**Hand-over: steering servo for 1/30 crawlers**

I visited a brand that sells upgrade parts online for 1/30 scale radio-controlled rock crawlers. It wants a nano steering servo, 10,000 a year. Most returns of its present one are stripped drives and torn-out mounting screws.

**Performance at 6 V**
- 0.129 N m at stall (1.3 kg at 10 mm), 0.043 N m held for long.
- 60° in 0.05 s.
- 180° of travel for 500 to 2500 µs pulses at 50 Hz.
- At most 4.4 W from the receiver, which supplies 5 to 6 V.
- At most 1° of play at the horn.

**Fit**
- Within 17 x 14.5 x 27 mm, output included, lead excluded. At most 8 g without lead and plug.
- Two M1.6 vehicle screws, parallel to the output shaft and 10 mm apart, thread into the servo. Seen from the horn with the screws on top, the shaft lies 6.65 mm below their line and 3.3 mm left of their middle.
- Horn spline 3.9 mm, 28 teeth, 3 mm long, with an M2 screw. The horn has its own spring saver.
- JR-type three-way plug, 2.54 mm pitch, on at least 90 mm of lead.

**Use and abuse**
- Dry rock, sand and dust, up to 30 °C. No water resistance asked.
- A wheel may jam for a minute with the stick held over.
- Customers fit it themselves. They press the horn on with up to 30 N, pull the lead with up to 15 N, and twist the horn to its end. It must meet a solid stop there before the servo loses its position.
- The returns desk wants to open a unit with a screwdriver, look inside and close it again.

**Our side**
We are a precision machine shop. Our smallest gear hob is module 0.3 and our smallest tap is M1.6.

# The design

## What the numbers ask for

The stall torque puts 0.129 N m / 10 mm = 12.9 N on the horn. The speed is 200 rpm at the output. Both must come from a motor that fits beside or under everything else within 17 x 14.5 x 27 mm.

I take a 6 x 10 mm coreless brushed motor: 5.5 ohms, 1.19 mN m per A, 47,000 rpm free. Its winding is a light cup, which matters because the output feels the rotor's inertia multiplied by the square of the ratio. The controller limits it to 0.85 A:

- Torque: 0.85 x 1.19 = 1.01 mN m, about 0.98 after the motor's own friction.
- Power: 0.85² x 5.5 = 4.0 W in the winding, which leaves 0.4 W for bridge, shunt and controller.

If the train keeps 64% of the torque, the ratio must be at least 129 / (0.98 x 0.64) = 206. If its drag lets the motor run at 43,000 rpm, an estimate, the ratio may be at most 43,000 / 200 = 215. I settle on 206:1.

## Fitting motor, sensor and train into 17 x 14.5 x 27 mm

| Choice | Taken | Alternative | Why it loses |
|---|---|---|---|
| Motor's place | beside the position sensor | under it, in line with the output | 3.5 mm longer: 28 mm against 27 |
| Gear axles | two: a fixed pin, and the output's own shank | one axle per gear, in a row | 3.0 + 3 x 4.2 mm of centres, plus motor and boss radii, is 22.6 mm against 17 |
| Teeth | fine moulded teeth, four stages | hobbed, module 0.3 | 4.2 mm centres hold 28 teeth, 10:18 at best, so ten stages |
| Case | milled aluminium | moulded plastic | walls of 0.4 to 0.5 mm round the bearing would give about ten times as far, and the meshes have only hundredths of a millimetre to spare |

The servo is 15.2 x 12.85 x 24.45 mm over ears and spline. The case splits across the shaft into three: board room, motor and sensor block, gear room.

## Four stages on two axles

| Stage | Teeth | Module | Centres | Wheel face |
|---|---|---|---|---|
| 1 | 10:40 | 0.12 | 3.0 mm | 0.5 mm |
| 2 | 11:59 | 0.12 | 4.2 mm | 0.6 mm |
| 3 | 14:42 | 0.15 | 4.2 mm | 1.0 mm |
| 4 | 10:32 | 0.20 | 4.2 mm | 2.0 mm |

The bearing seat (radius 3.505 mm) and the gear pin's seat (0.4 mm) lie side by side in the top case, so the centres must exceed 3.905 mm. At 4.2 mm, 0.3 mm of metal stands between the two seats.

Faces grow with the load, and modules from the third stage on. The last mesh carries 129 / 3.2 = 40 N, so all gears are hardened stainless steel. I estimate 465 MPa at the root of the output wheel's teeth, against a yield near 1,200 MPa. Pinions of 10 to 14 standard teeth would be undercut, so they are shifted by +0.5 module and the wheels by -0.5.

## Holding the output shaft

Spline, journal, wheel, shank and sensor tang are one piece. A shielded 4 x 7 x 2.5 mm ball bearing sits next to the horn, and a bronze bush holds the shank 6.7 mm further down.

- Bearing: at 0.129 N m, with horn and tooth forces in line, about 19 + 25 = 44 N. The supplier must confirm the static rating.
- Shank, 1.386 mm: 18 N from the teeth x 2.9 mm / 0.26 mm³ = 200 MPa. The horn's force adds about 70 MPa. With the notch effect of the 0.15 mm fillet I estimate 500 MPa in all.
- Pushing a horn on: after 0.04 mm the shank's conical end lands in the bush. 30 N on 0.72 mm² is 42 MPa. The sensor's rotor floats 0.1 mm, so it never takes this force.

## Stopping before the sensor does

The sensor is a 220° potentiometer on the shaft itself, so gear play does not reach it. The controller drives ±90°. At ±100° a lug on the output wheel meets a steel plate under the bearing, 10° before the track ends. At stall torque the lug presses with 129 / 2.68 = 48 N.

## Pieces and how they are made

| Piece | Material | Process | What it asks of the shape |
|---|---|---|---|
| Top, middle, bottom case | aluminium 6061-T6, black anodised | milled | seats that set gear centres are cut in one set-up |
| Motor pinion, three compound gears | stainless steel 420 | metal injection moulded, hardened | wheel and pinion in one piece with the bore; the compound gears' bores sorted on a plug gauge, and third gears also by the thickness of their pinion's teeth |
| Output gear | stainless steel 420 | the same, then tapped, hardened and ground | the gate sits where the horn thread removes it |
| Stop plate | stainless spring steel 301 | stamped | flat, 0.46 mm, with an eye as pilot |
| Shaft bush | phosphor bronze | turned | head, bore and cone in one chucking |
| Board | FR4, four layers | etched and reflowed | 13.6 x 7.2 x 0.8 mm |
| Insulator | PET film | die cut | self-adhesive |

Bought: motor, potentiometer, bearing, 0.78 x 8 mm gear pin, three M1 screws, lead and plug. The M1 screws form their own threads, because we tap nothing under M1.6. The vehicle's M1.6 screws get tapped holes through 3.7 mm of ear.

## Board and lead

The board lies across the bottom. The motor's tags and the potentiometer's long pins are soldered through it and hold it. The tags differ in thickness, so the motor's polarity cannot be swapped. The board carries regulator, controller and H-bridge. After 0.3 s of stall the controller cuts the current to 0.3 A.

Three 28 AWG wires leave through a slot 3.6 x 1.5 mm in the floor. A collar of 4.4 x 1.8 mm moulded onto them cannot follow, so a pull goes into the case and not into the solder.

## Assembly and service

1. Stop plate and bearing go onto the output gear, and all three into the upturned top case. The gear pin is bonded in beside them.
2. Third, second and first gears are stacked and greased.
3. The middle case, with its bush pressed in, comes down over the train. The shank finds the bush, then the spigot the top case, and last the pin its seat. The output is turned from stop to stop; if it drags, the next thinner third gear goes in.
4. The potentiometer slides onto the tang. Motor, board and lead follow as one unit, and the potentiometer's pins are soldered.
5. The bottom case slides up the lead, and three screws close it. The plug housing goes on last, since only bare contacts pass the slot.

With the three screws out, the bottom case uncovers the board and the top case gives access to the gears. Motor, sensor and board are bonded and soldered to the middle case and are replaced with it; the third gear must then be matched anew.

## Check against the brief

| Target | Verdict |
|---|---|
| 0.129 N m stall | To be tested: 0.98 x 206 x 0.64 = 0.129. I estimate 73 to 80% well greased, so up to 0.16 N m, which raises the stall loads above by a quarter; merely oiled, it falls short |
| 0.043 N m held | To be tested: 0.3 A gives 0.33 mN m x 206 x 0.64 = 0.043 |
| 60° in 0.05 s | To be tested: 43,000 / 206 = 209 rpm, or 0.048 s |
| 180° for 500 to 2500 µs | Travel met: ±90° within stops at ±100°; the pulse scale lies in the controller's software, to be tested |
| 4.4 W | To be tested: nothing to spare at stall; with the motor turning, 0.85 A at the full 6 V would be 5.1 W, so the controller also limits the motor's power to 4.0 W, which is 0.67 A at 6 V |
| 1° of play | To be tested: with a gap of 0.016 mm in the last mesh, tooth gaps alone would give 0.45°, and with all bearing plays I estimate 1.1°. So the third gear's pinion teeth are moulded 0.008 mm thicker and sorted by thickness, and each servo gets the thickest that still turns freely in its own case. Where that halves the last mesh's gap to 0.008 mm, it takes off 0.008 / 3.2 = 0.0025 rad, or 0.14°, and leaves 1.1 - 0.14 = 0.96°, too close for an estimate: the play must be measured at the horn, and if any servo passes 1°, the gears' bores must be sorted more closely than the present 0.01 mm |
| 17 x 14.5 x 27 mm | Met: 15.2 x 12.85 x 24.45 mm |
| 8 g | Met: about 7 g |
| Screws, spline, plug | Met, to the given sizes; the ear threads' hold against tearing out is to be tested |
| No stripped drives | Not shown yet: at 0.16 N m the output wheel's roots see about 580 MPa against 1,200, but blows through the horn and fatigue are still to be worked out |
| 90 mm lead | Met: about 100 mm |
| One-minute jam at 30 °C | To be tested: 0.3² x 5.5 = 0.5 W; I estimate the winding near 72 °C |
| 30 N on the horn | Met: 42 MPa on the bush's cone, where even soft phosphor bronze yields only near 130 MPa |
| 15 N on the lead | To be tested: about 6 MPa on the PVC collar |
| Solid end stop | Met at stall torque, even at 0.16 N m: 60 N on 0.45 x 0.41 mm of lug is 325 MPa against 1,200, and 42 N on 0.79 x 0.46 mm of the plate's tab is 116 MPa against the case's 276; a harder twist by hand is to be tested |
| Dust | To be tested: shielded bearing and a greased 0.05 mm gap at the shaft, but unsealed seams |
| Opens with a screwdriver | Met: three screws hold it shut, and no glue. The long one, sunk 0.5 mm, passes 13.9 mm of bottom and middle case and bites 0.5 + 16 - 13.9 = 2.6 mm into the top case, where its pilot hole is 3.2 mm deep |
| 10,000 a year | Processes suit it; not costed |

The weak spots come from my own choices and stay open. The gears run with 0.014 to 0.024 mm of play on their axles, which rests on sorting moulded bores; first samples must show how many fall out. The same goes for the third gears' tooth thickness. The case seats must hold their places within about 0.02 mm, or a mesh may bind. Repeated stalls will wear the last mesh, and the current limit only slows that. An endurance run must show how fast before release; if the teeth don't last, the last wheel and its pinion need wider faces, for which 2.55 mm of height is left.

design.py (build123d, millimetres) builds the pieces and their assembly, and ends with product, the parts list, where each made piece names the folder of its shop programs. Its other words: bodies: what moves as one, the first standing still; joins: how the copies of a body hold; joints: a tree, each at 0 in the pose drawn; stops: copies that meet at the end of a range; couples: gears, screws, belts and cables; cables: drawn only; order: each copy with the way it comes from, and how far; show: about six seconds of the product at work; stands: false if it is held, hung or bolted down; mounted: what a wall, door or bench holds; part_of: the larger machine; yearly: how many are made in a year; spec: the ratings, loads, sizes and flows of such a product; drives: what moves each axis; tools: tool points with their payload; tolerances: datums, sizes and fits that matter, by piece. Part 1 of 2:

FILE: design.py
"""Nano steering servo for 1/30 scale crawlers: three milled case sections, four steel gear stages, coreless motor.

Pieces are built with Z along the output shaft, X along the long side of the case and Y toward the ears.
"""

import math

from build123d import *


# ---- Case
WIDTH, THICK, OVER_EARS, HEIGHT = 15.2, 8.8, 12.85, 21.45
BOTTOM_H, MIDDLE_H, SHOULDER_H = 7.3, 6.6, 3.6
SEAM_Z = BOTTOM_H + MIDDLE_H  # between middle and top
TOP_H = HEIGHT - SEAM_Z
EDGE_R, BOTTOM_EDGE_R, SEAM_CHAMFER, SOFT_EDGE_R = 0.4, 0.35, 0.1, 0.18
WALL, FLOOR, CAVITY_R, LEAD_IN, SMALL_CHAMFER = 0.6, 0.5, 1.8, 0.15, 0.1
SPIGOT_PLAY, LOWER_SPIGOT_H, LOWER_SPIGOT_END, UPPER_SPIGOT_H, UPPER_SPIGOT_FROM = 0.02, 0.5, 6.0, 0.7, -0.9
LEDGE_W, LEDGE_GAP = 0.5, 0.1  # two ledges under the board
PAD_W, PAD_H, PAD_FLANK_R = 2.4, 0.8, 1.7
SLOT_X, SLOT_W, SLOT_L = -6.2, 1.5, 3.6  # way out for the lead; its crimped contacts pass through one by one
BOSS_D, PIN_BOSS_D, BOSS_BLEND_R, BOSS_EDGE_R = 8.0, 4.8, 1.7, 0.25

# ---- Ears
EAR_PITCH, EAR_R, EAR_START, EAR_T = 10.0, 1.8, 0.8, 3.7
EAR_Y = OVER_EARS - THICK / 2 - EAR_R
EAR_HOLES = [(-EAR_PITCH / 2, EAR_Y), (EAR_PITCH / 2, EAR_Y)]
EAR_INNER_ANGLE, SADDLE_H, SADDLE_R = 12, 0.4, 2.2
EAR_THREAD, EAR_THREAD_PITCH = 1.6, 0.35  # M1.6 for the vehicle's mounting screws
WEB_R = 0.85  # a web fills the slit between ears and boss

# ---- Case screws, M1; they form their own thread, as the smallest tap is M1.6
SCREW_D, SCREW_PITCH, HEAD_D, HEAD_H = 1.0, 0.25, 1.6, 0.5
SCREW_INSET, SCREW_HOLE, PILOT_D, PILOT_DEPTH, NOTCH_R = 0.9, 1.1, 0.85, 3.2, 0.85
SCREW_X, SCREW_Y = WIDTH / 2 - SCREW_INSET, THICK / 2 - SCREW_INSET
LONG_SCREW, SHORT_SCREW = 16, 12
FROM_BOTTOM = [(SCREW_X, -SCREW_Y)]
FROM_TOP = [(-SCREW_X, -SCREW_Y), (SCREW_X, SCREW_Y)]
POST_R, NOTCH_WALL = 0.9, 0.5  # metal between a screw's axis and the cavity, and between a head's notch and the cavity
CARBIDE_POINT, HSS_POINT = 140, 118  # drills

# ---- Gear train, from the motor outward: (module, pinion teeth, wheel teeth), backlash on the pitch circle, width of the wheel
STAGES = [(0.12, 10, 40), (0.12, 11, 59), (0.15, 14, 42), (0.2, 10, 32)]
BACKLASH = [0.024, 0.024, 0.02, 0.016]  # takes up the sintered teeth's scatter; it comes off the wheels
PINION_OVER = [0, 0, 0, 0.008]  # the third gear's pinion has thicker teeth, sorted and matched to each case; this halves the last mesh's gap
FACES = [0.5, 0.6, 1.0, 2.0]
PRESSURE_ANGLE = 20
SHIFT, PINION_DEPTHS, WHEEL_DEPTHS = 0.5, (0.9, 1.4), (1.1, 1.25)  # in modules: (addendum, dedendum)
CENTRES = [m * (pinion + wheel) / 2 for m, pinion, wheel in STAGES]
RATIOS = [wheel / pinion for _, pinion, wheel in STAGES]
OUTPUT_X = -3.3
PIN_X = OUTPUT_X + CENTRES[3]
MOTOR_X = PIN_X + CENTRES[0]

# ---- Shielded MR74ZZ ball bearing, under a lip that leaves a grease-filled gap of 0.05 round the journal
BEARING_BORE, BEARING_D, BEARING_W, INNER_RING_D, OUTER_RING_BORE = 4.0, 7.0, 2.5, 4.75, 6.3
SEAT_D, ENTRY_D = BEARING_D + 0.01, 7.2
LIP_T, LIP_BORE, LIP_RELIEF_D, LIP_RELIEF_H = 0.4, 4.1, 6.0, 0.05
BEARING_Z = HEIGHT - LIP_T - BEARING_W

# ---- End stops: a lug on the output wheel meets a steel plate under the bearing, while the wiper is still on its track
TRAVEL, STOP_AT, LUG_ANGLE = 90, 100, 40  # commanded, and to the stops, each way
LUG_D, LUG_H = 5.8, 0.5
STOP_T, STOP_PLAY, STOP_WINDOW_D, STOP_BORE, STOP_EYE = 0.46, 0.05, 6.0, 4.9, 1.0

# ---- Heights in the gear room, from the bearing down; all end plays together stay 0.08 under the gap between two wheels
ABUTMENT_H, THRUST_H, END_PLAY, WHEEL_GAP, DECK_T = 0.55, 0.1, 0.04, 0.2, 0.6
OUTPUT_Z = BEARING_Z - ABUTMENT_H - FACES[3]
THIRD_Z = OUTPUT_Z - WHEEL_GAP - FACES[2]
SECOND_Z = THIRD_Z - WHEEL_GAP - FACES[1]
FIRST_Z = SECOND_Z - WHEEL_GAP - FACES[0]
DECK_Z = FIRST_Z - END_PLAY - THRUST_H
MOTOR_Z = DECK_Z - DECK_T  # its front face
FIRST_L, SECOND_L, THIRD_L = THIRD_Z - END_PLAY - FIRST_Z, OUTPUT_Z - END_PLAY - SECOND_Z, BEARING_Z - STOP_T - END_PLAY - THIRD_Z
THRUST_D, PINION_ROOM_D, FIRST_ROOM_D, SECOND_ROOM_D, MOTOR_ROOM_D = 1.8, 3.0, 5.4, 7.4, 2.8

# ---- Axles: a hardened pin, bonded in the top case and sliding in the deck, and the output's ground shank
# The gears' bores are moulded with the teeth, on ground core pins; every bore is sorted on a plug gauge, from size to 0.01 over
# The smallest reamer is 2 mm, so the bush and the pin's seats are finished with a drill
PIN_BORE, SHANK_BORE, AXLE_PLAY = 0.794, 1.4, 0.014  # 0.794 is the 1/32 inch drill
PIN_D, PIN_L, PIN_SEAT_D = PIN_BORE - AXLE_PLAY, 8, 0.8
PIN_Z = MOTOR_Z + END_PLAY
SHANK_D, SHANK_FILLET = SHANK_BORE - AXLE_PLAY, LEAD_IN  # the fillet lies within the second gear's lead-in

# ---- Limits on what sets the gears' centres and end play; the seats of each case are cut in one set-up
SEAT_POSITION, DRILLED_POSITION, FACE_PLACE = 0.02, 0.03, 0.02  # two zones across; plus or minus on a face's height and on the bush's cone
DRILLED_OVER, BUSH_UNDER = 0.025, 0.008  # over size on drilled seats; under size on the bush's outside

# ---- Output shaft
SPLINE_D, SPLINE_ROOT_D, SPLINE_TEETH, SPLINE_OUT, SPLINE_CHAMFER = 3.9, 3.5, 28, 3.0, 0.15  # 28T horn spline
HORN_THREAD, HORN_PITCH, HORN_THREAD_L, HORN_DRILL_L = 2.0, 0.4, 3.0, 4.0  # M2 horn screw
HORN_REACH = 10  # radius at which the load is rated
JOURNAL_D, ABUTMENT_D = BEARING_BORE + 0.004, 4.6  # journal 4 k5
JOURNAL_FROM, JOURNAL_TO, OUTPUT_L = BEARING_Z - OUTPUT_Z, HEIGHT - OUTPUT_Z, HEIGHT + SPLINE_OUT - OUTPUT_Z

# ---- Depths in the top case, from its seam
GEAR_ROOM_H, ENTRY_H, SEAT_H = SHOULDER_H - HEAD_H - NOTCH_WALL, BEARING_Z - SEAM_Z, TOP_H - LIP_T
PIN_ROOM_H, EAR_END = PIN_Z + PIN_L - SEAM_Z, EAR_START + EAR_T

# ---- Motor, 6 x 10 coreless, centred by its front bush in a reamed hole of the deck
MOTOR_D, MOTOR_L, MOTOR_BORE, MOTOR_SHAFT_D = 6.0, 10.0, 6.1, 0.8
DECK_HOLE, MOTOR_PILOT_PLAY, MOTOR_PILOT_H = 2.0, 0.01, 0.5
CAP_D, CAP_PROUD = 5.3, 0.3  # the insulating brush cap stands on the board and keeps the can's rim off the copper
TAG_DS, TAG_L, TAG_PITCH = (0.4, 0.7), 1.3, 4.4  # the thick tag fits only its own hole, which keys the polarity
SHAFT_END_D, SHAFT_END_FLAT, SHAFT_END_L = 0.6, 0.5, 0.9
PINION_L, PINION_PLAY = 1.35, 0.02  # it slides onto the flat, up to the shaft's shoulder, and is bonded

# ---- Bush: lower bearing and thrust seat of the output
BUSH_SEAT, BUSH_PRESS, BUSH_L, BUSH_HEAD_D, BUSH_HEAD_CHAMFER = 2.6, 0.02, 1.8, 3.2, 0.3
BUSH_HEAD_H = SECOND_Z - END_PLAY - DECK_Z  # the second gear runs on it
BUSH_BORE_L, TANG_WAY = 1.8, 1.0
SHANK_L = OUTPUT_Z - (DECK_Z + BUSH_HEAD_H - BUSH_BORE_L + END_PLAY)

# ---- Potentiometer; its rotor floats further than the shaft can move, so no load of the horn reaches it
POT_W, POT_REACH, POT_H, POT_CORNER_R, POT_PLAY = 6.4, 3.6, 2.2, 1.7, 0.05
POT_ROTOR_D, POT_ROTOR_H, POT_COLLAR_D, POT_COLLAR_T, POT_FLOAT = 3.2, 2.0, 4.8, 0.6, 0.1
POT_SLOT_D, POT_SPRING_T, POT_SPRING_L, POT_GRIP = 1.3, 0.3, 1.8, 0.01  # one wall of the slot is a spring: no lash, and the tang slides at 2 N
POT_PIN_D, POT_PIN_X, POT_PIN_PITCH = 0.35, 3.1, 1.3
POT_Z = DECK_Z - BUSH_L - 0.1 - POT_H
TANG_D, TANG_T, TANG_L, TANG_END = 0.9, 0.6, POT_H + 0.3, OUTPUT_Z - POT_Z

# ---- Board and insulator
BOARD_T, BOARD_GAP, LEAD_X, LEAD_HOLE, HOLE_PLAY = 0.8, 0.2, -6.05, 0.5, 0.2
BOARD_Z = MOTOR_Z - MOTOR_L - BOARD_T
POT_PIN_L = POT_Z - (MOTOR_Z - MOTOR_L - TAG_L)
FILM_T, FILM_GAP, FILM_START = 0.1, 0.2, -4.3
LEDGE_Z = BOARD_Z - LEDGE_GAP
ANCHOR_W, ANCHOR_L, ANCHOR_R, ANCHOR_H = 1.8, 4.4, 0.75, BOARD_Z - FLOOR  # collar on the lead, from the floor to the board

# ---- Lead and plug: JR type, three sockets for 0.64 mm square pins at 2.54 mm pitch
WIRE_D = 1.1
PLUG_L, PLUG_W, PLUG_T, GRIP_L, GRIP_STEP, PLUG_KEY, PLUG_PITCH = 14, 8, 2.6, 5.2, 0.6, 0.45, 2.54
WINDOW_END, WINDOW_W, WINDOW_DEPTH, LATCH_END, LATCH_W, PLUG_WALL = 10.6, 7.2, 1.1, 8.0, 1.5, 0.4
CELL, MOUTH_L, PLUG_NOSE, PIN_WAY, PLUG_EDGE_R = 1.5, 2.0, 0.6, 0.9, 0.12
CONTACT_W, CONTACT_FROM, CRIMP_L, BOX_FROM, STRIP = 1.4, 2.6, 2.6, 8.1, 0.15
PLUG_AT, PLUG_HEADING, PLUG_ROLL = (6.0, 28.5, 0), 25, -35.5
LEAD_RUN = [(-4.0, -8.1, 3.2, -10), (-7.9, -9.4, 2.2, 0), (-12.0, -9.6, 1.8, 10), (-18.8, -7.7, 1.7, 10),
            (-27.0, -4.3, 1.7, 10), (-34.6, 0.1, 1.7, 10), (-38.8, 4.8, 1.7, 10), (-39.7, 8.9, 1.7, 10),
            (-38.2, 12.4, 1.7, 10), (-34.8, 14.1, 1.7, 10), (-29.4, 13.7, 1.7, 10), (-23.0, 13.2, 1.8, 25),
            (-17.3, 14.5, 2.0, 40), (-10.0, 18.3, 2.4, 55), (-3.8, 21.7, 2.9, 55), (1.7, 24.6, 3.4, 60)]

ON_FLOOR = (Align.CENTER, Align.CENTER, Align.MIN)
HANGING = (Align.CENTER, Align.CENTER, Align.MAX)


def level(z):
    return Plane.XY.offset(z)


# ---------------------------------------------------------------- outlines

def case_outline():
    with BuildSketch() as outline:
        RectangleRounded(WIDTH, THICK, EDGE_R)
    return outline.sketch


def cavity_outline(inset=0.0, ledge=0.0, posts=(POST_R,) * 4):
    """The room inside the walls. posts: the metal left round the screw's place in each corner, counter-clockwise from +X +Y."""
    x, y = WIDTH / 2 - WALL - inset, THICK / 2 - WALL - inset - ledge
    corners = []
    for (u, v), post in zip(((1, 1), (-1, 1), (-1, -1), (1, -1)), posts):
        diagonal = SCREW_X + SCREW_Y - (post + inset) * math.sqrt(2)
        corners += [(u * x, v * (diagonal - x)), (u * (diagonal - y), v * y)][::u * v] if post else [(u * x, v * y)]
    with BuildSketch() as outline:
        Polygon(*corners, align=None)
        fillet(outline.vertices(), CAVITY_R - inset)
    return outline.sketch


def well_outline(inset=0.0):
    """The room under the board: between the ledges, and a wall away from the long screw's notch."""
    return cavity_outline(inset, LEDGE_W, (POST_R, POST_R, POST_R, NOTCH_R + NOTCH_WALL))


def gear_room_outline(inset=0.0):
    """The room in the top case; the corner without a screw takes a lug of the middle case."""
    return cavity_outline(inset, posts=(POST_R, 0, POST_R, POST_R))


def pinion_room_outline(inset=0.0):
    with BuildSketch() as outline:
        SlotCenterPoint((PIN_X - PINION_ROOM_D / 4, 0), (PIN_X, 0), PINION_ROOM_D - 2 * inset)
    return outline.sketch


def middle_outline():
    """The case's section with the raised pad on the ears' side."""
    face, foot = THICK / 2, PAD_W / 2 + math.sqrt(PAD_FLANK_R ** 2 - (PAD_FLANK_R - PAD_H) ** 2)
    with BuildSketch() as outline:
        with BuildLine():
            Line((0, face), (foot, face))
            RadiusArc((foot, face), (PAD_W / 2, face + PAD_H), PAD_FLANK_R)
            Line((PAD_W / 2, face + PAD_H), (0, face + PAD_H))
            mirror(about=Plane.YZ)
        make_face()
        RectangleRounded(WIDTH, THICK, EDGE_R)
    return outline.sketch


def lower_spigot_outline():
    with BuildSketch() as outline:
        add(cavity_outline(SPIGOT_PLAY))
        split(bisect_by=Plane.YZ.offset(LOWER_SPIGOT_END), keep=Keep.BOTTOM)
    return outline.sketch


def upper_spigot_outline():
    with BuildSketch() as outline:
        add(gear_room_outline(SPIGOT_PLAY))
        split(bisect_by=Plane.YZ.offset(UPPER_SPIGOT_FROM), keep=Keep.TOP)
    return outline.sketch


def corner_lug_outline():
    """The part of the upper spigot that stands beyond the second wheel."""
    with BuildSketch() as outline:
        add(gear_room_outline(SPIGOT_PLAY))
        split(bisect_by=Plane((OUTPUT_X, 0, 0), z_dir=(-1, 1, 0)).offset(SECOND_ROOM_D / 2 + 0.05), keep=Keep.TOP)
    return outline.sketch


def deck_outline():
    """The recess in the middle case for the second wheel, the first wheel and the motor pinion."""
    with BuildSketch() as outline:
        for x, d in ((OUTPUT_X, SECOND_ROOM_D), (PIN_X, FIRST_ROOM_D), (MOTOR_X, MOTOR_ROOM_D)):
            with Locations((x, 0)):
                Circle(d / 2)
    return outline.sketch


def pot_outline(play=0.0):
    """Round at one end and square at the terminals, so that the pocket keys it."""
    r = POT_W / 2 + play
    with BuildSketch() as outline:
        Circle(r)
        Rectangle(POT_REACH + play, 2 * r, align=(Align.MIN, Align.CENTER))
        fillet(outline.vertices().group_by(Axis.X)[-1], POT_CORNER_R + play)
    return outline.sketch


def ear_outline():
    """Both ears and the saddle between them, on the case's broad face."""
    face, floor, centre = THICK / 2, THICK / 2 + SADDLE_H, Vector(EAR_PITCH / 2, EAR_Y)
    foot = Vector(WIDTH / 2, face)  # the outer flank runs from the case's corner, tangent to the tip
    outer = centre + ((foot - centre).normalized() * EAR_R).rotate(Axis.Z, math.degrees(math.acos(EAR_R / (foot - centre).length)))
    inner = centre + Vector(EAR_R, 0).rotate(Axis.Z, 180 - EAR_INNER_ANGLE)
    root = (inner.X - (inner.Y - floor) * math.tan(math.radians(EAR_INNER_ANGLE)), floor)
    with BuildSketch() as outline:
        with BuildLine():
            Polyline((0, face), foot, outer)
            ThreePointArc(outer, centre + Vector(0, EAR_R), inner)
            FilletPolyline(inner, root, (0, floor), radius=SADDLE_R)
            mirror(about=Plane.YZ)
        make_face()
    return outline.sketch


def ear_foot_outline():
    """Fills the case's rounded corners under the ears."""
    with BuildSketch() as outline:
        with Locations((0, THICK / 2)):
            Rectangle(WIDTH, EDGE_R, align=(Align.CENTER, Align.MAX))
    return outline.sketch


def boss_outline():
    """The bearing's boss, run together with the gear pin's."""
    with BuildSketch() as outline:
        with Locations((OUTPUT_X, 0)):
            Circle(BOSS_D / 2)
        SlotCenterPoint(((OUTPUT_X + PIN_X) / 2, 0), (PIN_X, 0), PIN_BOSS_D)
        fillet([v for v in outline.vertices() if abs(abs(v.Y) - PIN_BOSS_D / 2) < 1e-6 and v.X < PIN_X - 0.1], BOSS_BLEND_R)
    return outline.sketch


def web_outline():
    """The bosses, and the web that ties them to the ears."""
    face, far_r = THICK / 2, (THICK - PIN_BOSS_D) / 4
    near_x = OUTPUT_X - math.sqrt((BOSS_D / 2 + WEB_R) ** 2 - (face - WEB_R) ** 2)
    with BuildSketch() as outline:
        Polygon((OUTPUT_X, 0), (PIN_X, 0), (PIN_X, face), (near_x, face), (near_x, face - WEB_R), align=None)
        for x, r in ((near_x, WEB_R), (PIN_X, far_r)):
            with Locations((x, face - r)):
                Circle(r, mode=Mode.SUBTRACT)
        add(boss_outline())
    return outline.sketch


def notch_outline(x, y):
    """The open corner in which a screw's head lies; on the ears' side it ends at the ear."""
    wide = 4 * SCREW_INSET
    high = SCREW_INSET + NOTCH_R if y > 0 else wide
    with BuildSketch() as outline:
        with Locations((x + math.copysign(wide / 2 - NOTCH_R, x), y + math.copysign(high / 2 - NOTCH_R, y))):
            RectangleRounded(wide, high, NOTCH_R)
    return outline.sketch


def slot_outline():
    with BuildSketch() as outline:
        with Locations((SLOT_X, 0)):
            SlotOverall(SLOT_L, SLOT_W, rotation=90)
    return outline.sketch


def tang_outline(d, thick):
    """A round with two flats."""
    with BuildSketch() as outline:
        Circle(d / 2)
        Rectangle(thick, 2 * d, mode=Mode.INTERSECT)
    return outline.sketch


def flatted_outline(d, thick):
    """A round with one flat."""
    with BuildSketch() as outline:
        Circle(d / 2)
        split(bisect_by=Plane.YZ.offset(thick - d / 2), keep=Keep.BOTTOM)
    return outline.sketch


def sector_outline(d, angle):
    """A slice of a disc, about -X."""
    ends = [Vector(-d / 2, 0).rotate(Axis.Z, side * angle / 2) for side in (-1, 1)]
    with BuildSketch() as outline:
        with BuildLine():
            Polyline(ends[0], (0, 0), ends[1])
            ThreePointArc(ends[1], (-d / 2, 0), ends[0])
        make_face()
    return outline.sketch


def stop_plate_outline():
    """A ring with a tab, which the room of the last pinion keys."""
    with BuildSketch() as outline:
        Circle(ENTRY_D / 2 - STOP_PLAY / 2)
        with Locations((-OUTPUT_X, 0)):
            add(pinion_room_outline(STOP_PLAY))
        fillet([v for v in outline.vertices() if 0 < v.X < CENTRES[3] - 0.1], STOP_T / 2)
    return outline.sketch


def stop_window_outline():
    """The way for the shaft, and the track of its lug."""
    with BuildSketch() as outline:
        add(sector_outline(STOP_WINDOW_D, 2 * STOP_AT + LUG_ANGLE))
        fillet([v for v in outline.vertices() if v.X > 0.1], (STOP_WINDOW_D - LUG_D) / 2)
        Circle(STOP_BORE / 2)
    return outline.sketch


def gear_outline(module, teeth, shift, depths, thinning, first_tooth):
    """Involute teeth; each root is one arc, tangent to both flanks. first_tooth is the angle at which one tooth points."""
    alpha, pitch_r, (addendum, dedendum) = math.radians(PRESSURE_ANGLE), module * teeth / 2, depths
    base_r, tip_r, root_r = pitch_r * math.cos(alpha), pitch_r + module * (addendum + shift), pitch_r - module * (dedendum - shift)
    thickness = module * (math.pi / 2 + 2 * shift * math.tan(alpha)) - thinning

    def half_angle(r):
        roll = math.acos(min(base_r / r, 1))
        return thickness / (2 * pitch_r) + math.tan(alpha) - alpha - math.tan(roll) + roll

    def polar(r, angle):
        return r * math.cos(angle), r * math.sin(angle)

    # The root's arc meets the flank at foot_r: on the straight part under the base circle, or else on the involute
    half_gap = math.pi / teeth - half_angle(base_r)
    round_r = root_r * math.sin(half_gap) / (1 - math.sin(half_gap))
    foot_r = (root_r + round_r) * math.cos(half_gap)
    if foot_r > base_r:
        for _ in range(10):
            roll = math.acos(base_r / (root_r + round_r))
            round_r = base_r * (half_gap + math.tan(roll) - roll)
        foot_r = math.hypot(base_r, base_r * math.tan(roll) - round_r)
    start_r = max(base_r, foot_r)
    radii = [start_r + (tip_r - start_r) * f for f in (0, 0.15, 0.4, 0.7, 1)]
    step, foot, tip = 2 * math.pi / teeth, half_angle(start_r), half_angle(tip_r)
    with BuildSketch() as outline:
        with BuildLine():
            for k in range(teeth):
                middle = math.radians(first_tooth) + k * step
                for side in (-1, 1):
                    Spline(*[polar(r, middle + side * half_angle(r)) for r in radii])
                    if foot_r < start_r:
                        Line(polar(foot_r, middle + side * foot), polar(start_r, middle + side * foot))
                ThreePointArc(polar(tip_r, middle - tip), polar(tip_r, middle), polar(tip_r, middle + tip))
                ThreePointArc(polar(foot_r, middle + foot), polar(root_r, middle + step / 2), polar(foot_r, middle + step - foot))
        make_face()
    return outline.sketch


def pinion_outline(stage, mate):
    """A tooth points at the mating wheel, which lies at the angle mate."""
    module, teeth, _ = STAGES[stage]
    return gear_outline(module, teeth, SHIFT, PINION_DEPTHS, -PINION_OVER[stage], mate)


def wheel_outline(stage, mate):
    """A gap faces the mating pinion, which lies at the angle mate."""
    module, _, teeth = STAGES[stage]
    return gear_outline(module, teeth, -SHIFT, WHEEL_DEPTHS, BACKLASH[stage], mate + 180 / teeth)


def serrated_outline(root_d, tip_d, teeth):
    """Straight ridges round a shaft."""
    step = 360 / teeth
    tooth = [(root_d, -0.42), (tip_d, -0.12), (tip_d, 0.12), (root_d, 0.42)]
    with BuildSketch() as outline:
        Polygon(*[Vector(d / 2, 0).rotate(Axis.Z, (k + f) * step) for k in range(teeth) for d, f in tooth], align=None)
    return outline.sketch


def point_length(d, angle):
    return d / 2 / math.tan(math.radians(angle / 2))


def drilled(d, depth, angle):
    """A blind hole from z = 0 downward, with the drill's point."""
    with BuildPart() as hole:
        with BuildSketch(Plane.XZ):
            Polygon((0, 0), (0, -depth - point_length(d, angle)), (d / 2, -depth), (d / 2, 0), align=None)
        revolve(axis=Axis.Z)
    return hole.part


def rim(part, z):
    """The outer edges of the part's largest flat face at that height."""
    faces = [f for f in part.faces().filter_by(Plane.XY) if abs(f.center().Z - z) < 1e-6]
    return max(faces, key=lambda f: f.area).outer_wire().edges()


def mouth(part, z):
    """The edges of the largest opening in the flat face at that height."""
    faces = [f for f in part.faces().filter_by(Plane.XY) if abs(f.center().Z - z) < 1e-6]
    return max((w for f in faces for w in f.inner_wires()), key=lambda w: w.length).edges()


# ---------------------------------------------------------------- case

def make_bottom_case():
    with BuildPart() as case:
        extrude(case_outline(), BOTTOM_H)
        fillet(rim(case, 0), BOTTOM_EDGE_R)
        chamfer(rim(case, BOTTOM_H), SEAM_CHAMFER)
        # Room for the board and the motor's rear end; the ledges keep the board's chips off the floor
        extrude(level(LEDGE_Z) * cavity_outline(), BOTTOM_H, mode=Mode.SUBTRACT)
        extrude(level(FLOOR) * well_outline(), BOTTOM_H, mode=Mode.SUBTRACT)
        chamfer(mouth(case, BOTTOM_H), LEAD_IN)
        # Slot for the lead
        extrude(slot_outline(), FLOOR, mode=Mode.SUBTRACT)
        chamfer(mouth(case, 0), LEAD_IN)
        # One screw passes through, two bite here
        for x, y in FROM_BOTTOM:
            extrude(notch_outline(x, y), HEAD_H, mode=Mode.SUBTRACT)
        with Locations(*FROM_BOTTOM):
            Hole(SCREW_HOLE / 2)
        with Locations(*[(x, y, BOTTOM_H) for x, y in FROM_TOP]):
            Hole(PILOT_D / 2, PILOT_DEPTH)
    return case.part


def make_middle_case():
    deck, motor_face = DECK_Z - BOTTOM_H, MOTOR_Z - BOTTOM_H
    with BuildPart() as case:
        extrude(middle_outline(), MIDDLE_H)
        chamfer(rim(case, 0) + rim(case, MIDDLE_H), SEAM_CHAMFER)
        # Spigots that locate the other two sections; the upper one is in before the gear pin finds its seat
        extrude(level(MIDDLE_H) * upper_spigot_outline(), UPPER_SPIGOT_H, dir=(0, 0, 1))
        extrude(level(MIDDLE_H) * corner_lug_outline(), UPPER_SPIGOT_H, dir=(0, 0, 1))
        extrude(level(-LOWER_SPIGOT_H) * lower_spigot_outline(), LOWER_SPIGOT_H, dir=(0, 0, 1))
        # Gear deck with the thrust boss and seat of the gear pin
        extrude(level(deck) * deck_outline(), MIDDLE_H, dir=(0, 0, 1), mode=Mode.SUBTRACT)
        with Locations((PIN_X, 0, deck)):
            Cylinder(THRUST_D / 2, THRUST_H, align=ON_FLOOR)
        with Locations((PIN_X, 0, deck + THRUST_H)):
            CounterSinkHole(PIN_BORE / 2, PIN_BORE / 2 + LEAD_IN, DECK_T + 2 * THRUST_H, 90)
        # Motor bore, and the seat of the motor's front bush
        with Locations((MOTOR_X, 0, motor_face)):
            Cylinder(MOTOR_BORE / 2, MIDDLE_H, align=HANGING, mode=Mode.SUBTRACT)
            Hole(DECK_HOLE / 2)
        # Potentiometer pocket and the seat of the bush
        extrude(Location((OUTPUT_X, 0, POT_Z + POT_H - BOTTOM_H)) * pot_outline(POT_PLAY), MIDDLE_H, dir=(0, 0, -1), mode=Mode.SUBTRACT)
        with Locations((OUTPUT_X, 0, deck)):
            CounterSinkHole(BUSH_SEAT / 2, BUSH_SEAT / 2 + SMALL_CHAMFER, MIDDLE_H, 90)
        chamfer([e for w in case.faces().sort_by(Axis.Z)[0].inner_wires() for e in w.edges()], SMALL_CHAMFER)
        with Locations(*FROM_BOTTOM, *FROM_TOP):
            Hole(SCREW_HOLE / 2)
    return case.part


def ears():
    """Both ears with softened edges, and their threads."""
    with BuildPart() as part:
        extrude(level(EAR_START) * ear_outline(), EAR_T, dir=(0, 0, 1))
        fillet([e for e in rim(part, EAR_START) + rim(part, EAR_END) if e.center().Y > THICK / 2 + 0.01], SOFT_EDGE_R)
        with Locations(*[Location((x, y, EAR_START), (180, 0, 0)) for x, y in EAR_HOLES]):
            CounterSinkHole(EAR_THREAD / 2, EAR_THREAD / 2 + SMALL_CHAMFER, EAR_T, 90)
    return part.part


def make_top_case():
    both_ears, entry, pin_lead_in = ears(), drilled(ENTRY_D, ENTRY_H, CARBIDE_POINT), drilled(STOP_EYE, ENTRY_H, HSS_POINT)
    with BuildPart() as case:
        extrude(case_outline(), SHOULDER_H)
        chamfer(rim(case, 0), SEAM_CHAMFER)
        fillet(rim(case, SHOULDER_H), SOFT_EDGE_R)
        # Ears, which overhang the shoulder, and the two bosses
        extrude(level(EAR_START) * ear_foot_outline(), SHOULDER_H - EAR_START, dir=(0, 0, 1))
        add(both_ears)
        extrude(level(GEAR_ROOM_H) * web_outline(), EAR_END - GEAR_ROOM_H, dir=(0, 0, 1))
        extrude(level(SHOULDER_H) * boss_outline(), TOP_H - SHOULDER_H, dir=(0, 0, 1))
        fillet(rim(case, TOP_H), BOSS_EDGE_R)
        # Gear room
        extrude(gear_room_outline(), GEAR_ROOM_H, dir=(0, 0, 1), mode=Mode.SUBTRACT)
        chamfer(mouth(case, 0), LEAD_IN)
        # Bearing seat, a slip fit with a wider entry, under a lip that touches the outer ring only
        with Locations((OUTPUT_X, 0)):
            Cylinder(SEAT_D / 2, SEAT_H, align=ON_FLOOR, mode=Mode.SUBTRACT)
            Cylinder(LIP_RELIEF_D / 2, SEAT_H + LIP_RELIEF_H, align=ON_FLOOR, mode=Mode.SUBTRACT)
            Hole(LIP_BORE / 2)
            add(entry, rotation=(180, 0, 0), mode=Mode.SUBTRACT)
        # Room for the last pinion and the stop plate's tab, and the gear pin's deep seat
        extrude(pinion_room_outline(), ENTRY_H, mode=Mode.SUBTRACT)
        with Locations((PIN_X, 0)):
            Cylinder(PIN_SEAT_D / 2, PIN_ROOM_H, align=ON_FLOOR, mode=Mode.SUBTRACT)
            add(pin_lead_in, rotation=(180, 0, 0), mode=Mode.SUBTRACT)
        # Two screws pass through, one bites here
        for x, y in FROM_TOP:
            extrude(level(SHOULDER_H - HEAD_H) * notch_outline(x, y), HEAD_H, dir=(0, 0, 1), mode=Mode.SUBTRACT)
        with Locations(*FROM_TOP):
            Hole(SCREW_HOLE / 2)
        with Locations(*FROM_BOTTOM):
            Hole(PILOT_D / 2, PILOT_DEPTH)
    return case.part


# ---------------------------------------------------------------- gear train

def make_motor_pinion():
    with BuildPart() as pinion:
        extrude(pinion_outline(0, 180), PINION_L, dir=(0, 0, 1))
        extrude(flatted_outline(SHAFT_END_D + PINION_PLAY, SHAFT_END_FLAT + PINION_PLAY), SHAFT_END_L + END_PLAY, dir=(0, 0, 1), mode=Mode.SUBTRACT)
    return pinion.part


def compound_gear(stage, driven_from, drives_toward, length, bore, lead_in):
    """The wheel of one stage in one piece with the pinion of the next, which goes onto the axle first."""
    with BuildPart() as gear:
        extrude(wheel_outline(stage, driven_from), FACES[stage], dir=(0, 0, 1))
        extrude(level(FACES[stage]) * pinion_outline(stage + 1, drives_toward), length - FACES[stage], dir=(0, 0, 1))
        with Locations((0, 0, length)):
            CounterSinkHole(bore / 2, bore / 2 + lead_in, length, 90)
    return gear.part


def make_first_gear():
    return compound_gear(0, 0, 180, FIRST_L, PIN_BORE, SMALL_CHAMFER / 2)


def make_second_gear():
    """Its lead-in clears the shank's fillet."""
    return compound_gear(1, 0, 0, SECOND_L, SHANK_BORE, LEAD_IN)


def make_third_gear():
    return compound_gear(2, 180, 180, THIRD_L, PIN_BORE, LEAD_IN)


def make_output_gear(grinding_stock=0.0, tapped=True):
    """Spline, journal, wheel and shank in one piece; the wheel's underside is at z = 0."""
    core_hole = drilled(HORN_THREAD - HORN_PITCH, HORN_DRILL_L, HSS_POINT)
    shank = drilled(SHANK_D + 2 * grinding_stock, SHANK_L, HSS_POINT)
    with BuildPart() as gear:
        # Spline, with a lead-in for the horn
        extrude(level(JOURNAL_TO) * serrated_outline(SPLINE_ROOT_D, SPLINE_D, SPLINE_TEETH), SPLINE_OUT, dir=(0, 0, 1))
        with BuildSketch(Plane.XZ):
            r, c = SPLINE_D / 2, SPLINE_CHAMFER
            Polygon((r - 2 * c, OUTPUT_L + c), (r + c, OUTPUT_L - 2 * c), (r + c, OUTPUT_L + c), align=None)
        revolve(axis=Axis.Z, mode=Mode.SUBTRACT)
        # Wheel, stop lug, abutment for the inner ring and journal
        extrude(wheel_outline(3, 0), FACES[3], dir=(0, 0, 1))
        extrude(sector_outline(LUG_D, LUG_ANGLE), FACES[3] + LUG_H, dir=(0, 0, 1))
        Cylinder(ABUTMENT_D / 2, JOURNAL_FROM, align=ON_FLOOR)
        Cylinder(JOURNAL_D / 2 + grinding_stock, JOURNAL_TO, align=ON_FLOOR)
        # Shank, which carries the second gear; its conical end leads it into the bush and takes the thrust there
        add(shank)
        fillet(mouth(gear, 0), SHANK_FILLET)
        # Neck, and the tang that turns the potentiometer
        Cylinder(TANG_D / 2, TANG_END - TANG_L, align=HANGING)
        extrude(level(-TANG_END) * tang_outline(TANG_D, TANG_T + grinding_stock), TANG_L, dir=(0, 0, 1))
        chamfer(rim(gear, -TANG_END), SMALL_CHAMFER)
        if tapped:
            with Locations((0, 0, OUTPUT_L)):
                add(core_hole, mode=Mode.SUBTRACT)
                Cylinder(HORN_THREAD / 2, HORN_THREAD_L, align=HANGING, mode=Mode.SUBTRACT)
    return gear.part


def make_stop_plate():
    """Ends the output's travel; its tab is also the third gear's thrust washer."""
    with BuildPart() as plate:
        extrude(stop_plate_outline(), STOP_T, dir=(0, 0, 1))
        extrude(stop_window_outline(), STOP_T, dir=(0, 0, 1), mode=Mode.SUBTRACT)
        with Locations((CENTRES[3], 0)):
            Hole(STOP_EYE / 2)
    return plate.part


def make_shaft_bush():
    """Lower bearing of the output; the cone at the foot of its bore takes the thrust when a horn is pushed on."""
    r, head, top, c = (BUSH_SEAT + BUSH_PRESS) / 2, BUSH_HEAD_D / 2, BUSH_L + BUSH_HEAD_H, SMALL_CHAMFER
    bore = drilled(SHANK_BORE, BUSH_BORE_L, HSS_POINT)
    with BuildPart() as bush:
        with BuildSketch(Plane.XZ):
            Polygon((0, 0), (r - c, 0), (r, 2 * c), (r, BUSH_L), (head, BUSH_L), (head, top - BUSH_HEAD_CHAMFER), (head - BUSH_HEAD_CHAMFER, top), (0, top), align=None)
        revolve(axis=Axis.Z)
        with Locations((0, 0, top)):
            add(bore, mode=Mode.SUBTRACT)
            CounterSinkHole(TANG_WAY / 2, SHANK_BORE / 2 + LEAD_IN, top, 90)
    return bush.part


# ---------------------------------------------------------------- electrics

LEAD_HOLES = [(LEAD_X, k * WIRE_D) for k in (1, 0, -1)]  # signal, plus, ground
TAG_HOLES = [(MOTOR_X, k * TAG_PITCH / 2) for k in (1, -1)]
SENSOR_HOLES = [(OUTPUT_X + POT_PIN_X, k * POT_PIN_PITCH) for k in (1, 0, -1)]  # 3.3 V, wiper, ground


def make_board():
    with BuildPart() as board:
        extrude(cavity_outline(BOARD_GAP), BOARD_T)
        with Locations(*LEAD_HOLES):
            Hole(LEAD_HOLE / 2)
        with Locations(*SENSOR_HOLES):
            Hole((POT_PIN_D + HOLE_PLAY) / 2)
        for place, d in zip(TAG_HOLES, TAG_DS):
            with Locations(place):
                Hole((d + HOLE_PLAY) / 2)
    return board.part


def film_outline():
    with BuildSketch() as outline:
        add(well_outline(FILM_GAP))
        split(bisect_by=Plane.YZ.offset(FILM_START), keep=Keep.TOP)
        fillet(outline.vertices().group_by(Axis.X)[0], 0.5)
    return outline.sketch


def make_insulator():
    with BuildPart() as film:
        extrude(film_outline(), FILM_T, dir=(0, 0, 1))
    return film.part


# ---------------------------------------------------------------- bought parts

def make_motor_can():
    """Steel can with the fixed magnet on its front bush, brush cap and two tags; the front face is at z = 0."""
    r, shaft, pilot, c = MOTOR_D / 2, MOTOR_SHAFT_D / 2 + 0.015, (DECK_HOLE - MOTOR_PILOT_PLAY) / 2, LEAD_IN
    with BuildPart() as can:
        with BuildSketch(Plane.XZ):
            Polygon((shaft, MOTOR_PILOT_H), (shaft, -7.2), (2.0, -7.2), (2.0, -0.6), (r - 0.35, -0.6), (r - 0.35, -8.8), (0, -8.8), (0, -MOTOR_L),
                    (CAP_D / 2, -MOTOR_L), (CAP_D / 2, CAP_PROUD - MOTOR_L), (r, CAP_PROUD - MOTOR_L),
                    (r, -0.2), (r - 0.2, 0), (pilot, 0), (pilot, MOTOR_PILOT_H - c), (pilot - c, MOTOR_PILOT_H), align=None)
        revolve(axis=Axis.Z)
        for (_, y), d in zip(TAG_HOLES, TAG_DS):
            with Locations((0, y, -MOTOR_L)):
                Cylinder(d / 2, TAG_L, align=HANGING)
    return can.part


def make_motor_rotor():
    """Shaft with a shoulder and a flatted end, commutator and the cup-shaped winding."""
    shaft = MOTOR_SHAFT_D / 2
    with BuildPart() as rotor:
        with BuildSketch(Plane.XZ):
            Polygon((0, DECK_T), (0, -8.75), (0.6, -8.75), (0.6, -7.9), (2.5, -7.9), (2.5, -0.9), (2.15, -0.9), (2.15, -7.3), (shaft, -7.3), (shaft, DECK_T), align=None)
        revolve(axis=Axis.Z)
        extrude(level(DECK_T) * flatted_outline(SHAFT_END_D, SHAFT_END_FLAT), SHAFT_END_L, dir=(0, 0, 1))
        chamfer(rim(rotor, DECK_T + SHAFT_END_L), SMALL_CHAMFER / 2)
    return rotor.part


def make_potentiometer():
    """Its three long, pointed pins reach through the board."""
    with BuildPart() as pot:
        extrude(pot_outline(), POT_H)
        Hole(POT_ROTOR_D / 2 + POT_FLOAT)
        with Locations((0, 0, POT_H / 2)):
            Cylinder(POT_COLLAR_D / 2 + POT_FLOAT, POT_COLLAR_T + 2 * POT_FLOAT, mode=Mode.SUBTRACT)
        with Locations(*[(POT_PIN_X, y) for _, y in SENSOR_HOLES]):
            Cylinder(POT_PIN_D / 2, POT_PIN_L, align=HANGING)
        chamfer(pot.edges().group_by(Axis.Z)[0], SMALL_CHAMFER)
    return pot.part


def make_potentiometer_rotor():
    """Its hub ends short of the pocket's roof."""
    slot = TANG_T - POT_GRIP
    with BuildPart() as rotor:
        Cylinder(POT_ROTOR_D / 2, POT_ROTOR_H, align=ON_FLOOR)
        with Locations((0, 0, POT_H / 2)):
            Cylinder(POT_COLLAR_D / 2, POT_COLLAR_T)
        extrude(tang_outline(POT_SLOT_D, slot), POT_H, dir=(0, 0, 1), mode=Mode.SUBTRACT)
        chamfer(mouth(rotor, POT_ROTOR_H), LEAD_IN)
        # The slit behind the sprung wall
        with Locations((slot / 2 + POT_SPRING_T, 0)):
            Box(POT_SPRING_T, POT_SPRING_L, POT_H, align=(Align.MIN, Align.CENTER, Align.MIN), mode=Mode.SUBTRACT)
    return rotor.part


def ring(bore, outside):
    with BuildPart() as part:
        Cylinder(outside / 2, BEARING_W, align=ON_FLOOR)
        Hole(bore / 2)
        chamfer(part.edges().filter_by(GeomType.CIRCLE), SMALL_CHAMFER)
    return part.part


def make_inner_ring():
    return ring(BEARING_BORE, INNER_RING_D)


def make_outer_ring():
    with BuildPart() as part:
        add(ring(OUTER_RING_BORE, BEARING_D))
        with BuildSketch(level(SMALL_CHAMFER)):
            Circle(OUTER_RING_BORE / 2 + SMALL_CHAMFER)
            Circle(INNER_RING_D / 2 + 0.01, mode=Mode.SUBTRACT)
        extrude(amount=BEARING_W - 2 * SMALL_CHAMFER)
    return part.part


def make_gear_pin():
    with BuildPart() as pin:
        Cylinder(PIN_D / 2, PIN_L, align=ON_FLOOR)
        chamfer(pin.edges().filter_by(GeomType.CIRCLE), SMALL_CHAMFER)
    return pin.part


def case_screw(length):
    with BuildPart() as screw:
        Cylinder(HEAD_D / 2, HEAD_H, align=ON_FLOOR)
        fillet(rim(screw, HEAD_H), 0.25)
        Cylinder(SCREW_D / 2, length, align=HANGING)
        chamfer(rim(screw, -length), 0.15)
        # Cross recess, PH000
        for angle in (0, 90):
            with BuildSketch(Plane.XZ.rotated((0, 0, angle))):
                Polygon((-0.5, HEAD_H), (-0.15, 0.05), (0.15, 0.05), (0.5, HEAD_H), align=None)
            extrude(amount=0.11, both=True, mode=Mode.SUBTRACT)
    return screw.part


def make_long_screw():
    return case_screw(LONG_SCREW)


def make_short_screw():
    return case_screw(SHORT_SCREW)


def make_lead_anchor():
    """Moulded onto the ribbon and larger than the slot: a pull on the lead goes into the case's floor."""
    with BuildPart() as collar:
        with BuildSketch():
            RectangleRounded(ANCHOR_W, ANCHOR_L, ANCHOR_R)
            with Locations(*[(0, y) for _, y in LEAD_HOLES]):
                Circle(WIRE_D / 2 + 0.005, mode=Mode.SUBTRACT)
        extrude(amount=ANCHOR_H)
    return collar.part


CONTACT_YS = [-PLUG_PITCH, 0, PLUG_PITCH]  # signal, plus, ground
FROM_REAR = (Align.MIN, Align.CENTER, Align.CENTER)
FROM_REAR_TOP = (Align.MIN, Align.CENTER, Align.MAX)


def make_plug_housing():
    """X runs from the rear face to the nose, along the middle contact."""
    top = PLUG_T / 2
    with BuildPart() as plug:
        Box(PLUG_L, PLUG_W, PLUG_T, align=FROM_REAR)
        with Locations((0, 0, top)):
            Box(GRIP_L, PLUG_W, PLUG_T + GRIP_STEP, align=FROM_REAR_TOP)
        # The bevel that keys it in the receiver
        with BuildSketch(Plane.YZ.offset(GRIP_L)):
            Polygon((PLUG_W / 2 - PLUG_KEY, top), (PLUG_W / 2, top - PLUG_KEY), (PLUG_W / 2, top), align=None)
        extrude(amount=PLUG_L, mode=Mode.SUBTRACT)
        fillet(plug.faces().sort_by(Axis.X)[0].edges() + plug.faces().sort_by(Axis.X)[-1].edges() + plug.edges().filter_by(Axis.X).group_by(Axis.Y)[0], PLUG_EDGE_R)
        # Window with three latches
        with Locations((GRIP_L, 0, top)):
            Box(WINDOW_END - GRIP_L, WINDOW_W, WINDOW_DEPTH, align=FROM_REAR_TOP, mode=Mode.SUBTRACT)
        with Locations(*[(GRIP_L, y, top) for y in CONTACT_YS]):
            Box(LATCH_END - GRIP_L, LATCH_W, PLUG_WALL, align=FROM_REAR_TOP)
        # Mouth for the wires, cells for the contacts, ways for the pins
        with Locations((0, 0, top - PLUG_WALL)):
            Box(MOUTH_L, WINDOW_W, PLUG_T + GRIP_STEP - 2 * PLUG_WALL, align=FROM_REAR_TOP, mode=Mode.SUBTRACT)
        with Locations(*[(0, y) for y in CONTACT_YS]):
            Box(PLUG_L - PLUG_NOSE, CELL, CELL, align=FROM_REAR, mode=Mode.SUBTRACT)
            Box(PLUG_L, PIN_WAY, PIN_WAY, align=FROM_REAR, mode=Mode.SUBTRACT)
        with Locations(*[(LATCH_END - 0.5, y, top) for y in CONTACT_YS]):
            Box(0.5, LATCH_W, 2 * PLUG_WALL, align=FROM_REAR_TOP)
    return plug.part

def make_plug_contact():
    """Crimp barrel, open neck and the box that takes the pin."""
    end, inside = PLUG_L - PLUG_NOSE, CONTACT_W - 2 * STRIP
    with BuildPart() as contact:
        with Locations((CONTACT_FROM, 0)):
            Box(end - CONTACT_FROM, CONTACT_W, CONTACT_W, align=FROM_REAR)
        fillet(contact.edges().filter_by(Axis.X), 0.35)
        with BuildSketch(Plane.YZ.offset(CONTACT_FROM)):
            Circle(WIRE_D / 2)
        extrude(amount=CRIMP_L, mode=Mode.SUBTRACT)
        with Locations((CONTACT_FROM + CRIMP_L, 0)):
            Box(end, inside, inside, align=FROM_REAR, mode=Mode.SUBTRACT)
        with Locations((CONTACT_FROM + CRIMP_L, 0, CONTACT_W / 2)):
            Box(BOX_FROM - CONTACT_FROM - CRIMP_L, CONTACT_W, CONTACT_W / 2, align=FROM_REAR_TOP, mode=Mode.SUBTRACT)
        with Locations((BOX_FROM + 1, 0, CONTACT_W / 2)):
            Box(2, 0.8, STRIP, align=FROM_REAR_TOP, mode=Mode.SUBTRACT)
    return contact.part


# ---------------------------------------------------------------- placing

SERVO = Location(Plane(origin=(0, 0, THICK / 2), x_dir=(0, 1, 0), z_dir=(1, 0, 0)))
PLUG = Location(PLUG_AT, (0, 0, PLUG_HEADING)) * Rotation(PLUG_ROLL, 0, 0) * Location((0, -PLUG_W / 2, PLUG_T / 2 + GRIP_STEP))
UP, DOWN = [1, 0, 0], [-1, 0, 0]  # toward the spline, and toward the bottom face


def at(x, z, y=0.0):
    return SERVO * Location((x, y, z))


def point(place):
    return [round(v, 3) for v in place.position]


def lead_wire(k):
    """Wire k of the ribbon, from its hole in the board to its contact."""
    x, y = LEAD_HOLES[k]
    way = (PLUG * Location((1, 0, 0))).position - PLUG.position
    middle = [at(x, 0).position, *[Vector(run[:3]) for run in LEAD_RUN], PLUG.position]
    through = [["case", point(at(x, z, y)), DOWN] for z in (BOARD_Z, FLOOR)]
    for before, here, after, run in zip(middle, middle[1:], middle[2:], LEAD_RUN):
        along = ((after - here).normalized() + (here - before).normalized()).normalized()
        side = along.cross(Vector(0, 0, 1)).normalized()
        across = side.cross(along) * math.cos(math.radians(run[3])) + side * math.sin(math.radians(run[3]))
        through.append(["case", point(Location(here + across * y)), list(along)])
    through += [["case", point(PLUG * Location((depth, CONTACT_YS[k], 0))), list(way)] for depth in (MOUTH_L, CONTACT_FROM + CRIMP_L)]
    return {"d": WIRE_D, "finish": "black plastic", "through": through}


if __name__ == "__main__":
    short_screw, contact = make_short_screw(), make_plug_contact()
    assembly = Compound(children=[
        at(0, BOTTOM_H) * make_middle_case(),  # Middle case-1
        at(0, SEAM_Z) * make_top_case(),  # Top case-1
        at(0, 0) * make_bottom_case(),  # Bottom case-1
        at(OUTPUT_X, DECK_Z - BUSH_L) * make_shaft_bush(),  # Shaft bush-1
        at(MOTOR_X, MOTOR_Z) * make_motor_can(),  # Motor can-1
        at(MOTOR_X, MOTOR_Z) * make_motor_rotor(),  # Motor rotor-1
        at(MOTOR_X, DECK_Z) * make_motor_pinion(),  # Motor pinion-1
        at(PIN_X, PIN_Z) * make_gear_pin(),  # Gear pin-1
        at(PIN_X, FIRST_Z) * make_first_gear(),  # First gear-1
        at(OUTPUT_X, SECOND_Z) * make_second_gear(),  # Second gear-1
        at(PIN_X, THIRD_Z) * make_third_gear(),  # Third gear-1
        at(OUTPUT_X, OUTPUT_Z) * make_output_gear(),  # Output gear-1
        at(OUTPUT_X, BEARING_Z - STOP_T) * make_stop_plate(),  # Stop plate-1
        at(OUTPUT_X, BEARING_Z) * make_inner_ring(),  # Bearing inner ring-1
        at(OUTPUT_X, BEARING_Z) * make_outer_ring(),  # Bearing outer ring-1
        at(OUTPUT_X, POT_Z) * make_potentiometer(),  # Potentiometer-1
        at(OUTPUT_X, POT_Z) * make_potentiometer_rotor(),  # Potentiometer rotor-1
        at(0, BOARD_Z) * make_board(),  # Board-1
        at(0, FLOOR) * make_insulator(),  # Insulator-1
        at(LEAD_X, FLOOR) * make_lead_anchor(),  # Lead anchor-1
        *[at(x, HEAD_H, y) * Rotation(180, 0, 0) * make_long_screw() for x, y in FROM_BOTTOM],  # Long screw
        *[at(x, SEAM_Z + SHOULDER_H - HEAD_H, y) * short_screw for x, y in FROM_TOP],  # Short screw
        PLUG * make_plug_housing(),  # Plug housing-1
        *[PLUG * Location((0, y, 0)) * contact for y in CONTACT_YS],  # Plug contact
    ])

# Motor and potentiometer are ordered to these sizes and ratings
MOTOR = "coreless brushed DC motor 6 x 10 mm, 6 V, 5.5 Ohm, 1.19 mN m per A, 47000 rpm, flatted 0.6 mm shaft end, raised insulating rear end"
POT = "hollow-shaft potentiometer 5 kOhm linear, 220 degrees electrical, 6.4 mm, floating rotor with a sprung 0.6 slot, long pins"
BEARING = "shielded ball bearing MR74ZZ, 4 x 7 x 2.5"
LEAD = "servo lead, 3 x 28 AWG, with a moulded-on PVC strain relief"
PLUG_KIT = "JR-type three-way plug with crimp contacts, 2.54 mm, 3 A"
CASE = {"material": "aluminium 6061-T6", "finish": "black anodised"}
GEAR = {"material": "stainless steel 420", "finish": "stainless steel"}


def screw(length, grams):
    return {"bought": f"thread-forming pan head screw M1 x {length}, cross recess PH000", "material": "steel", "finish": "blackened steel", "grams": grams,
            "threads": [{"male": True, "d": SCREW_D, "pitch": -SCREW_PITCH, "from": [0, 0, 0], "to": [0, 0, -length]}]}


def on_round(x, z, d):
    """A point on the skin of a seat."""
    return [round(v, 3) for v in (x, d / 2, z)]


def placed(x, y, z):
    return {"at": [round(v, 3) for v in (x, y, z)], "place": FACE_PLACE}


DRILLED = {"size": [0, DRILLED_OVER], "position": DRILLED_POSITION}
REGISTER = {"size": "H7", "position": SEAT_POSITION}
DECK_H, RIM_Y, SPIGOT_Y = DECK_Z - BOTTOM_H, THICK / 2 - WALL / 2, THICK / 2 - WALL
BEARING_SEAT_AT, BUSH_SEAT_AT = on_round(OUTPUT_X, SEAT_H - BEARING_W / 2, SEAT_D), on_round(OUTPUT_X, DECK_H - BUSH_L / 2, BUSH_SEAT)
BUSH_SKIN_AT = on_round(0, BUSH_L / 2, BUSH_SEAT + BUSH_PRESS)

product = {
    "name": "Nano steering servo",
    "yearly": 10000,
    "pieces": {
        "Top case": {"folder": "top_case", **CASE},
        "Middle case": {"folder": "middle_case", **CASE},
        "Bottom case": {"folder": "bottom_case", **CASE},
        "Motor pinion": {"folder": "motor_pinion", **GEAR},
        "First gear": {"folder": "first_gear", **GEAR},
        "Second gear": {"folder": "second_gear", **GEAR},
        "Third gear": {"folder": "third_gear", **GEAR},
        "Output gear": {"folder": "output_gear", **GEAR},
        "Stop plate": {"folder": "stop_plate", "material": "stainless spring steel 301", "finish": "stainless steel"},
        "Shaft bush": {"folder": "shaft_bush", "material": "phosphor bronze", "finish": "bronze"},
        "Board": {"folder": "board", "material": "FR4", "finish": "green plastic"},
        "Insulator": {"folder": "insulator", "material": "PET", "finish": "#c8862a plastic"},  # self-adhesive PET film
        "Motor can": {"bought": MOTOR, "material": "steel", "finish": "nickel", "grams": 1.0},
        "Motor rotor": {"bought": MOTOR, "material": "steel", "finish": "copper", "grams": 0.2},
        "Potentiometer": {"bought": POT, "material": "PBT", "finish": "dark blue plastic", "grams": 0.12},
        "Potentiometer rotor": {"bought": POT, "material": "PBT", "finish": "white plastic", "grams": 0.03},
        "Bearing inner ring": {"bought": BEARING, "material": "bearing steel", "finish": "steel", "grams": 0.09},
        "Bearing outer ring": {"bought": BEARING, "material": "bearing steel", "finish": "steel", "grams": 0.22},
        "Gear pin": {"bought": f"hardened and ground shaft pin {PIN_D:g} x {PIN_L}", "material": "bearing steel", "finish": "steel", "grams": 0.03},
        "Long screw": screw(LONG_SCREW, 0.09),
        "Short screw": screw(SHORT_SCREW, 0.07),
        "Lead anchor": {"bought": LEAD, "material": "PVC", "finish": "black plastic", "grams": 0.01},
        "Plug housing": {"bought": PLUG_KIT, "material": "PBT", "finish": "black plastic", "grams": 0.22},
        "Plug contact": {"bought": PLUG_KIT, "material": "phosphor bronze", "finish": "gold", "grams": 0.05},
    },
    "bodies": {
        "case": ["Middle case-1"],
        "output": ["Output gear-1", "Bearing inner ring-1", "Potentiometer rotor-1"],
        "third gear": ["Third gear-1"],
        "second gear": ["Second gear-1"],
        "first gear": ["First gear-1"],
        "rotor": ["Motor rotor-1", "Motor pinion-1"],
    },
    "joins": [
        ["Shaft bush-1", "Middle case-1", "press"],
        ["Motor can-1", "Middle case-1", "glue"],
        ["Potentiometer-1", "Middle case-1", "glue"],
        ["Motor pinion-1", "Motor rotor-1", "glue"],
        ["Gear pin-1", "Top case-1", "glue"],
        ["Bearing inner ring-1", "Output gear-1", "press"],
        ["Board-1", "Motor can-1", "solder"],
        ["Board-1", "Potentiometer-1", "solder"],
        ["Insulator-1", "Bottom case-1", "glue"],
    ],
    "joints": [
        {"name": "output", "type": "hinge", "on": "case", "moves": "output", "at": point(at(OUTPUT_X, BEARING_Z)), "axis": UP, "range": [-STOP_AT, STOP_AT]},
        {"name": "third gear", "type": "hinge", "on": "case", "moves": "third gear", "at": point(at(PIN_X, THIRD_Z)), "axis": UP},
        {"name": "second gear", "type": "hinge", "on": "case", "moves": "second gear", "at": point(at(OUTPUT_X, SECOND_Z)), "axis": UP},
        {"name": "first gear", "type": "hinge", "on": "case", "moves": "first gear", "at": point(at(PIN_X, FIRST_Z)), "axis": UP},
        {"name": "rotor", "type": "hinge", "on": "case", "moves": "rotor", "at": point(at(MOTOR_X, MOTOR_Z)), "axis": UP},
    ],
    "stops": [{"joint": "output", "at": angle, "between": ["Output gear-1", "Stop plate-1"]} for angle in (-STOP_AT, STOP_AT)],
    "couples": [
        {"follows": "third gear", "drive": "output", "ratio": -RATIOS[3], "between": ["Third gear-1", "Output gear-1"]},
        {"follows": "second gear", "drive": "third gear", "ratio": -RATIOS[2], "between": ["Second gear-1", "Third gear-1"]},
        {"follows": "first gear", "drive": "second gear", "ratio": -RATIOS[1], "between": ["First gear-1", "Second gear-1"]},
        {"follows": "rotor", "drive": "first gear", "ratio": -RATIOS[0], "between": ["Motor pinion-1", "First gear-1"]},
    ],
    # U2 limits the motor to 0.85 A, that is 0.98 mN m; 206:1 gives 0.129 N m at 64%, and the greased train has 73% or more.
    # It holds 0.043 N m for long, on 0.27 A. The gears slow it from 47000 to 43000 rpm: 209 rpm at the output, or 0.05 s for 60 degrees.
    "drives": [{"joint": "output", "by": ["Motor can-1", "Motor rotor-1"], "rated": 0.043, "peak": 0.129, "speed": 1200, "brake": False}],
    # A third of the 1.3 kg stall load, at the hole of a level horn; the horn itself is not fitted
    "tools": [{"on": "Output gear-1", "at": point(at(OUTPUT_X - HORN_REACH, HEIGHT + SPLINE_OUT / 2)), "payload_kg": 0.43}],
    # Rails: 5 to 6 V, 0.74 A at stall with the bridge chopping, from the receiver through the lead's middle wire to J1, the bridge U3 and the regulator U1;
    #        3.3 V, 6 mA, from U1 to the controller U2, the bridge's logic and the potentiometer.
    # Command: the lead's first wire, through R1 to U2. Return: its third wire.
    # Motor: the 1.8 A H-bridge U3, by the motor's two tags, which are soldered through the board at M1; U2 reads its current on the shunt R3.
    # Potentiometer: its three pins are soldered through the board at RV1; the wiper reaches U2's converter through the filter R2, C5,
    #        and R4 pulls an open wiper to zero, on which U2 stops the motor.
    # There is no brake, fan or stop button: taking the supply away stops it.
    # U2 limits the travel to 90 degrees each way, and the motor's power to 4.0 W. After 0.3 s of stall it folds the current back to 0.3 A rms, and further if its own
    # temperature sensor passes 60 C; its program is left out
    "cables": [lead_wire(k) for k in range(3)],
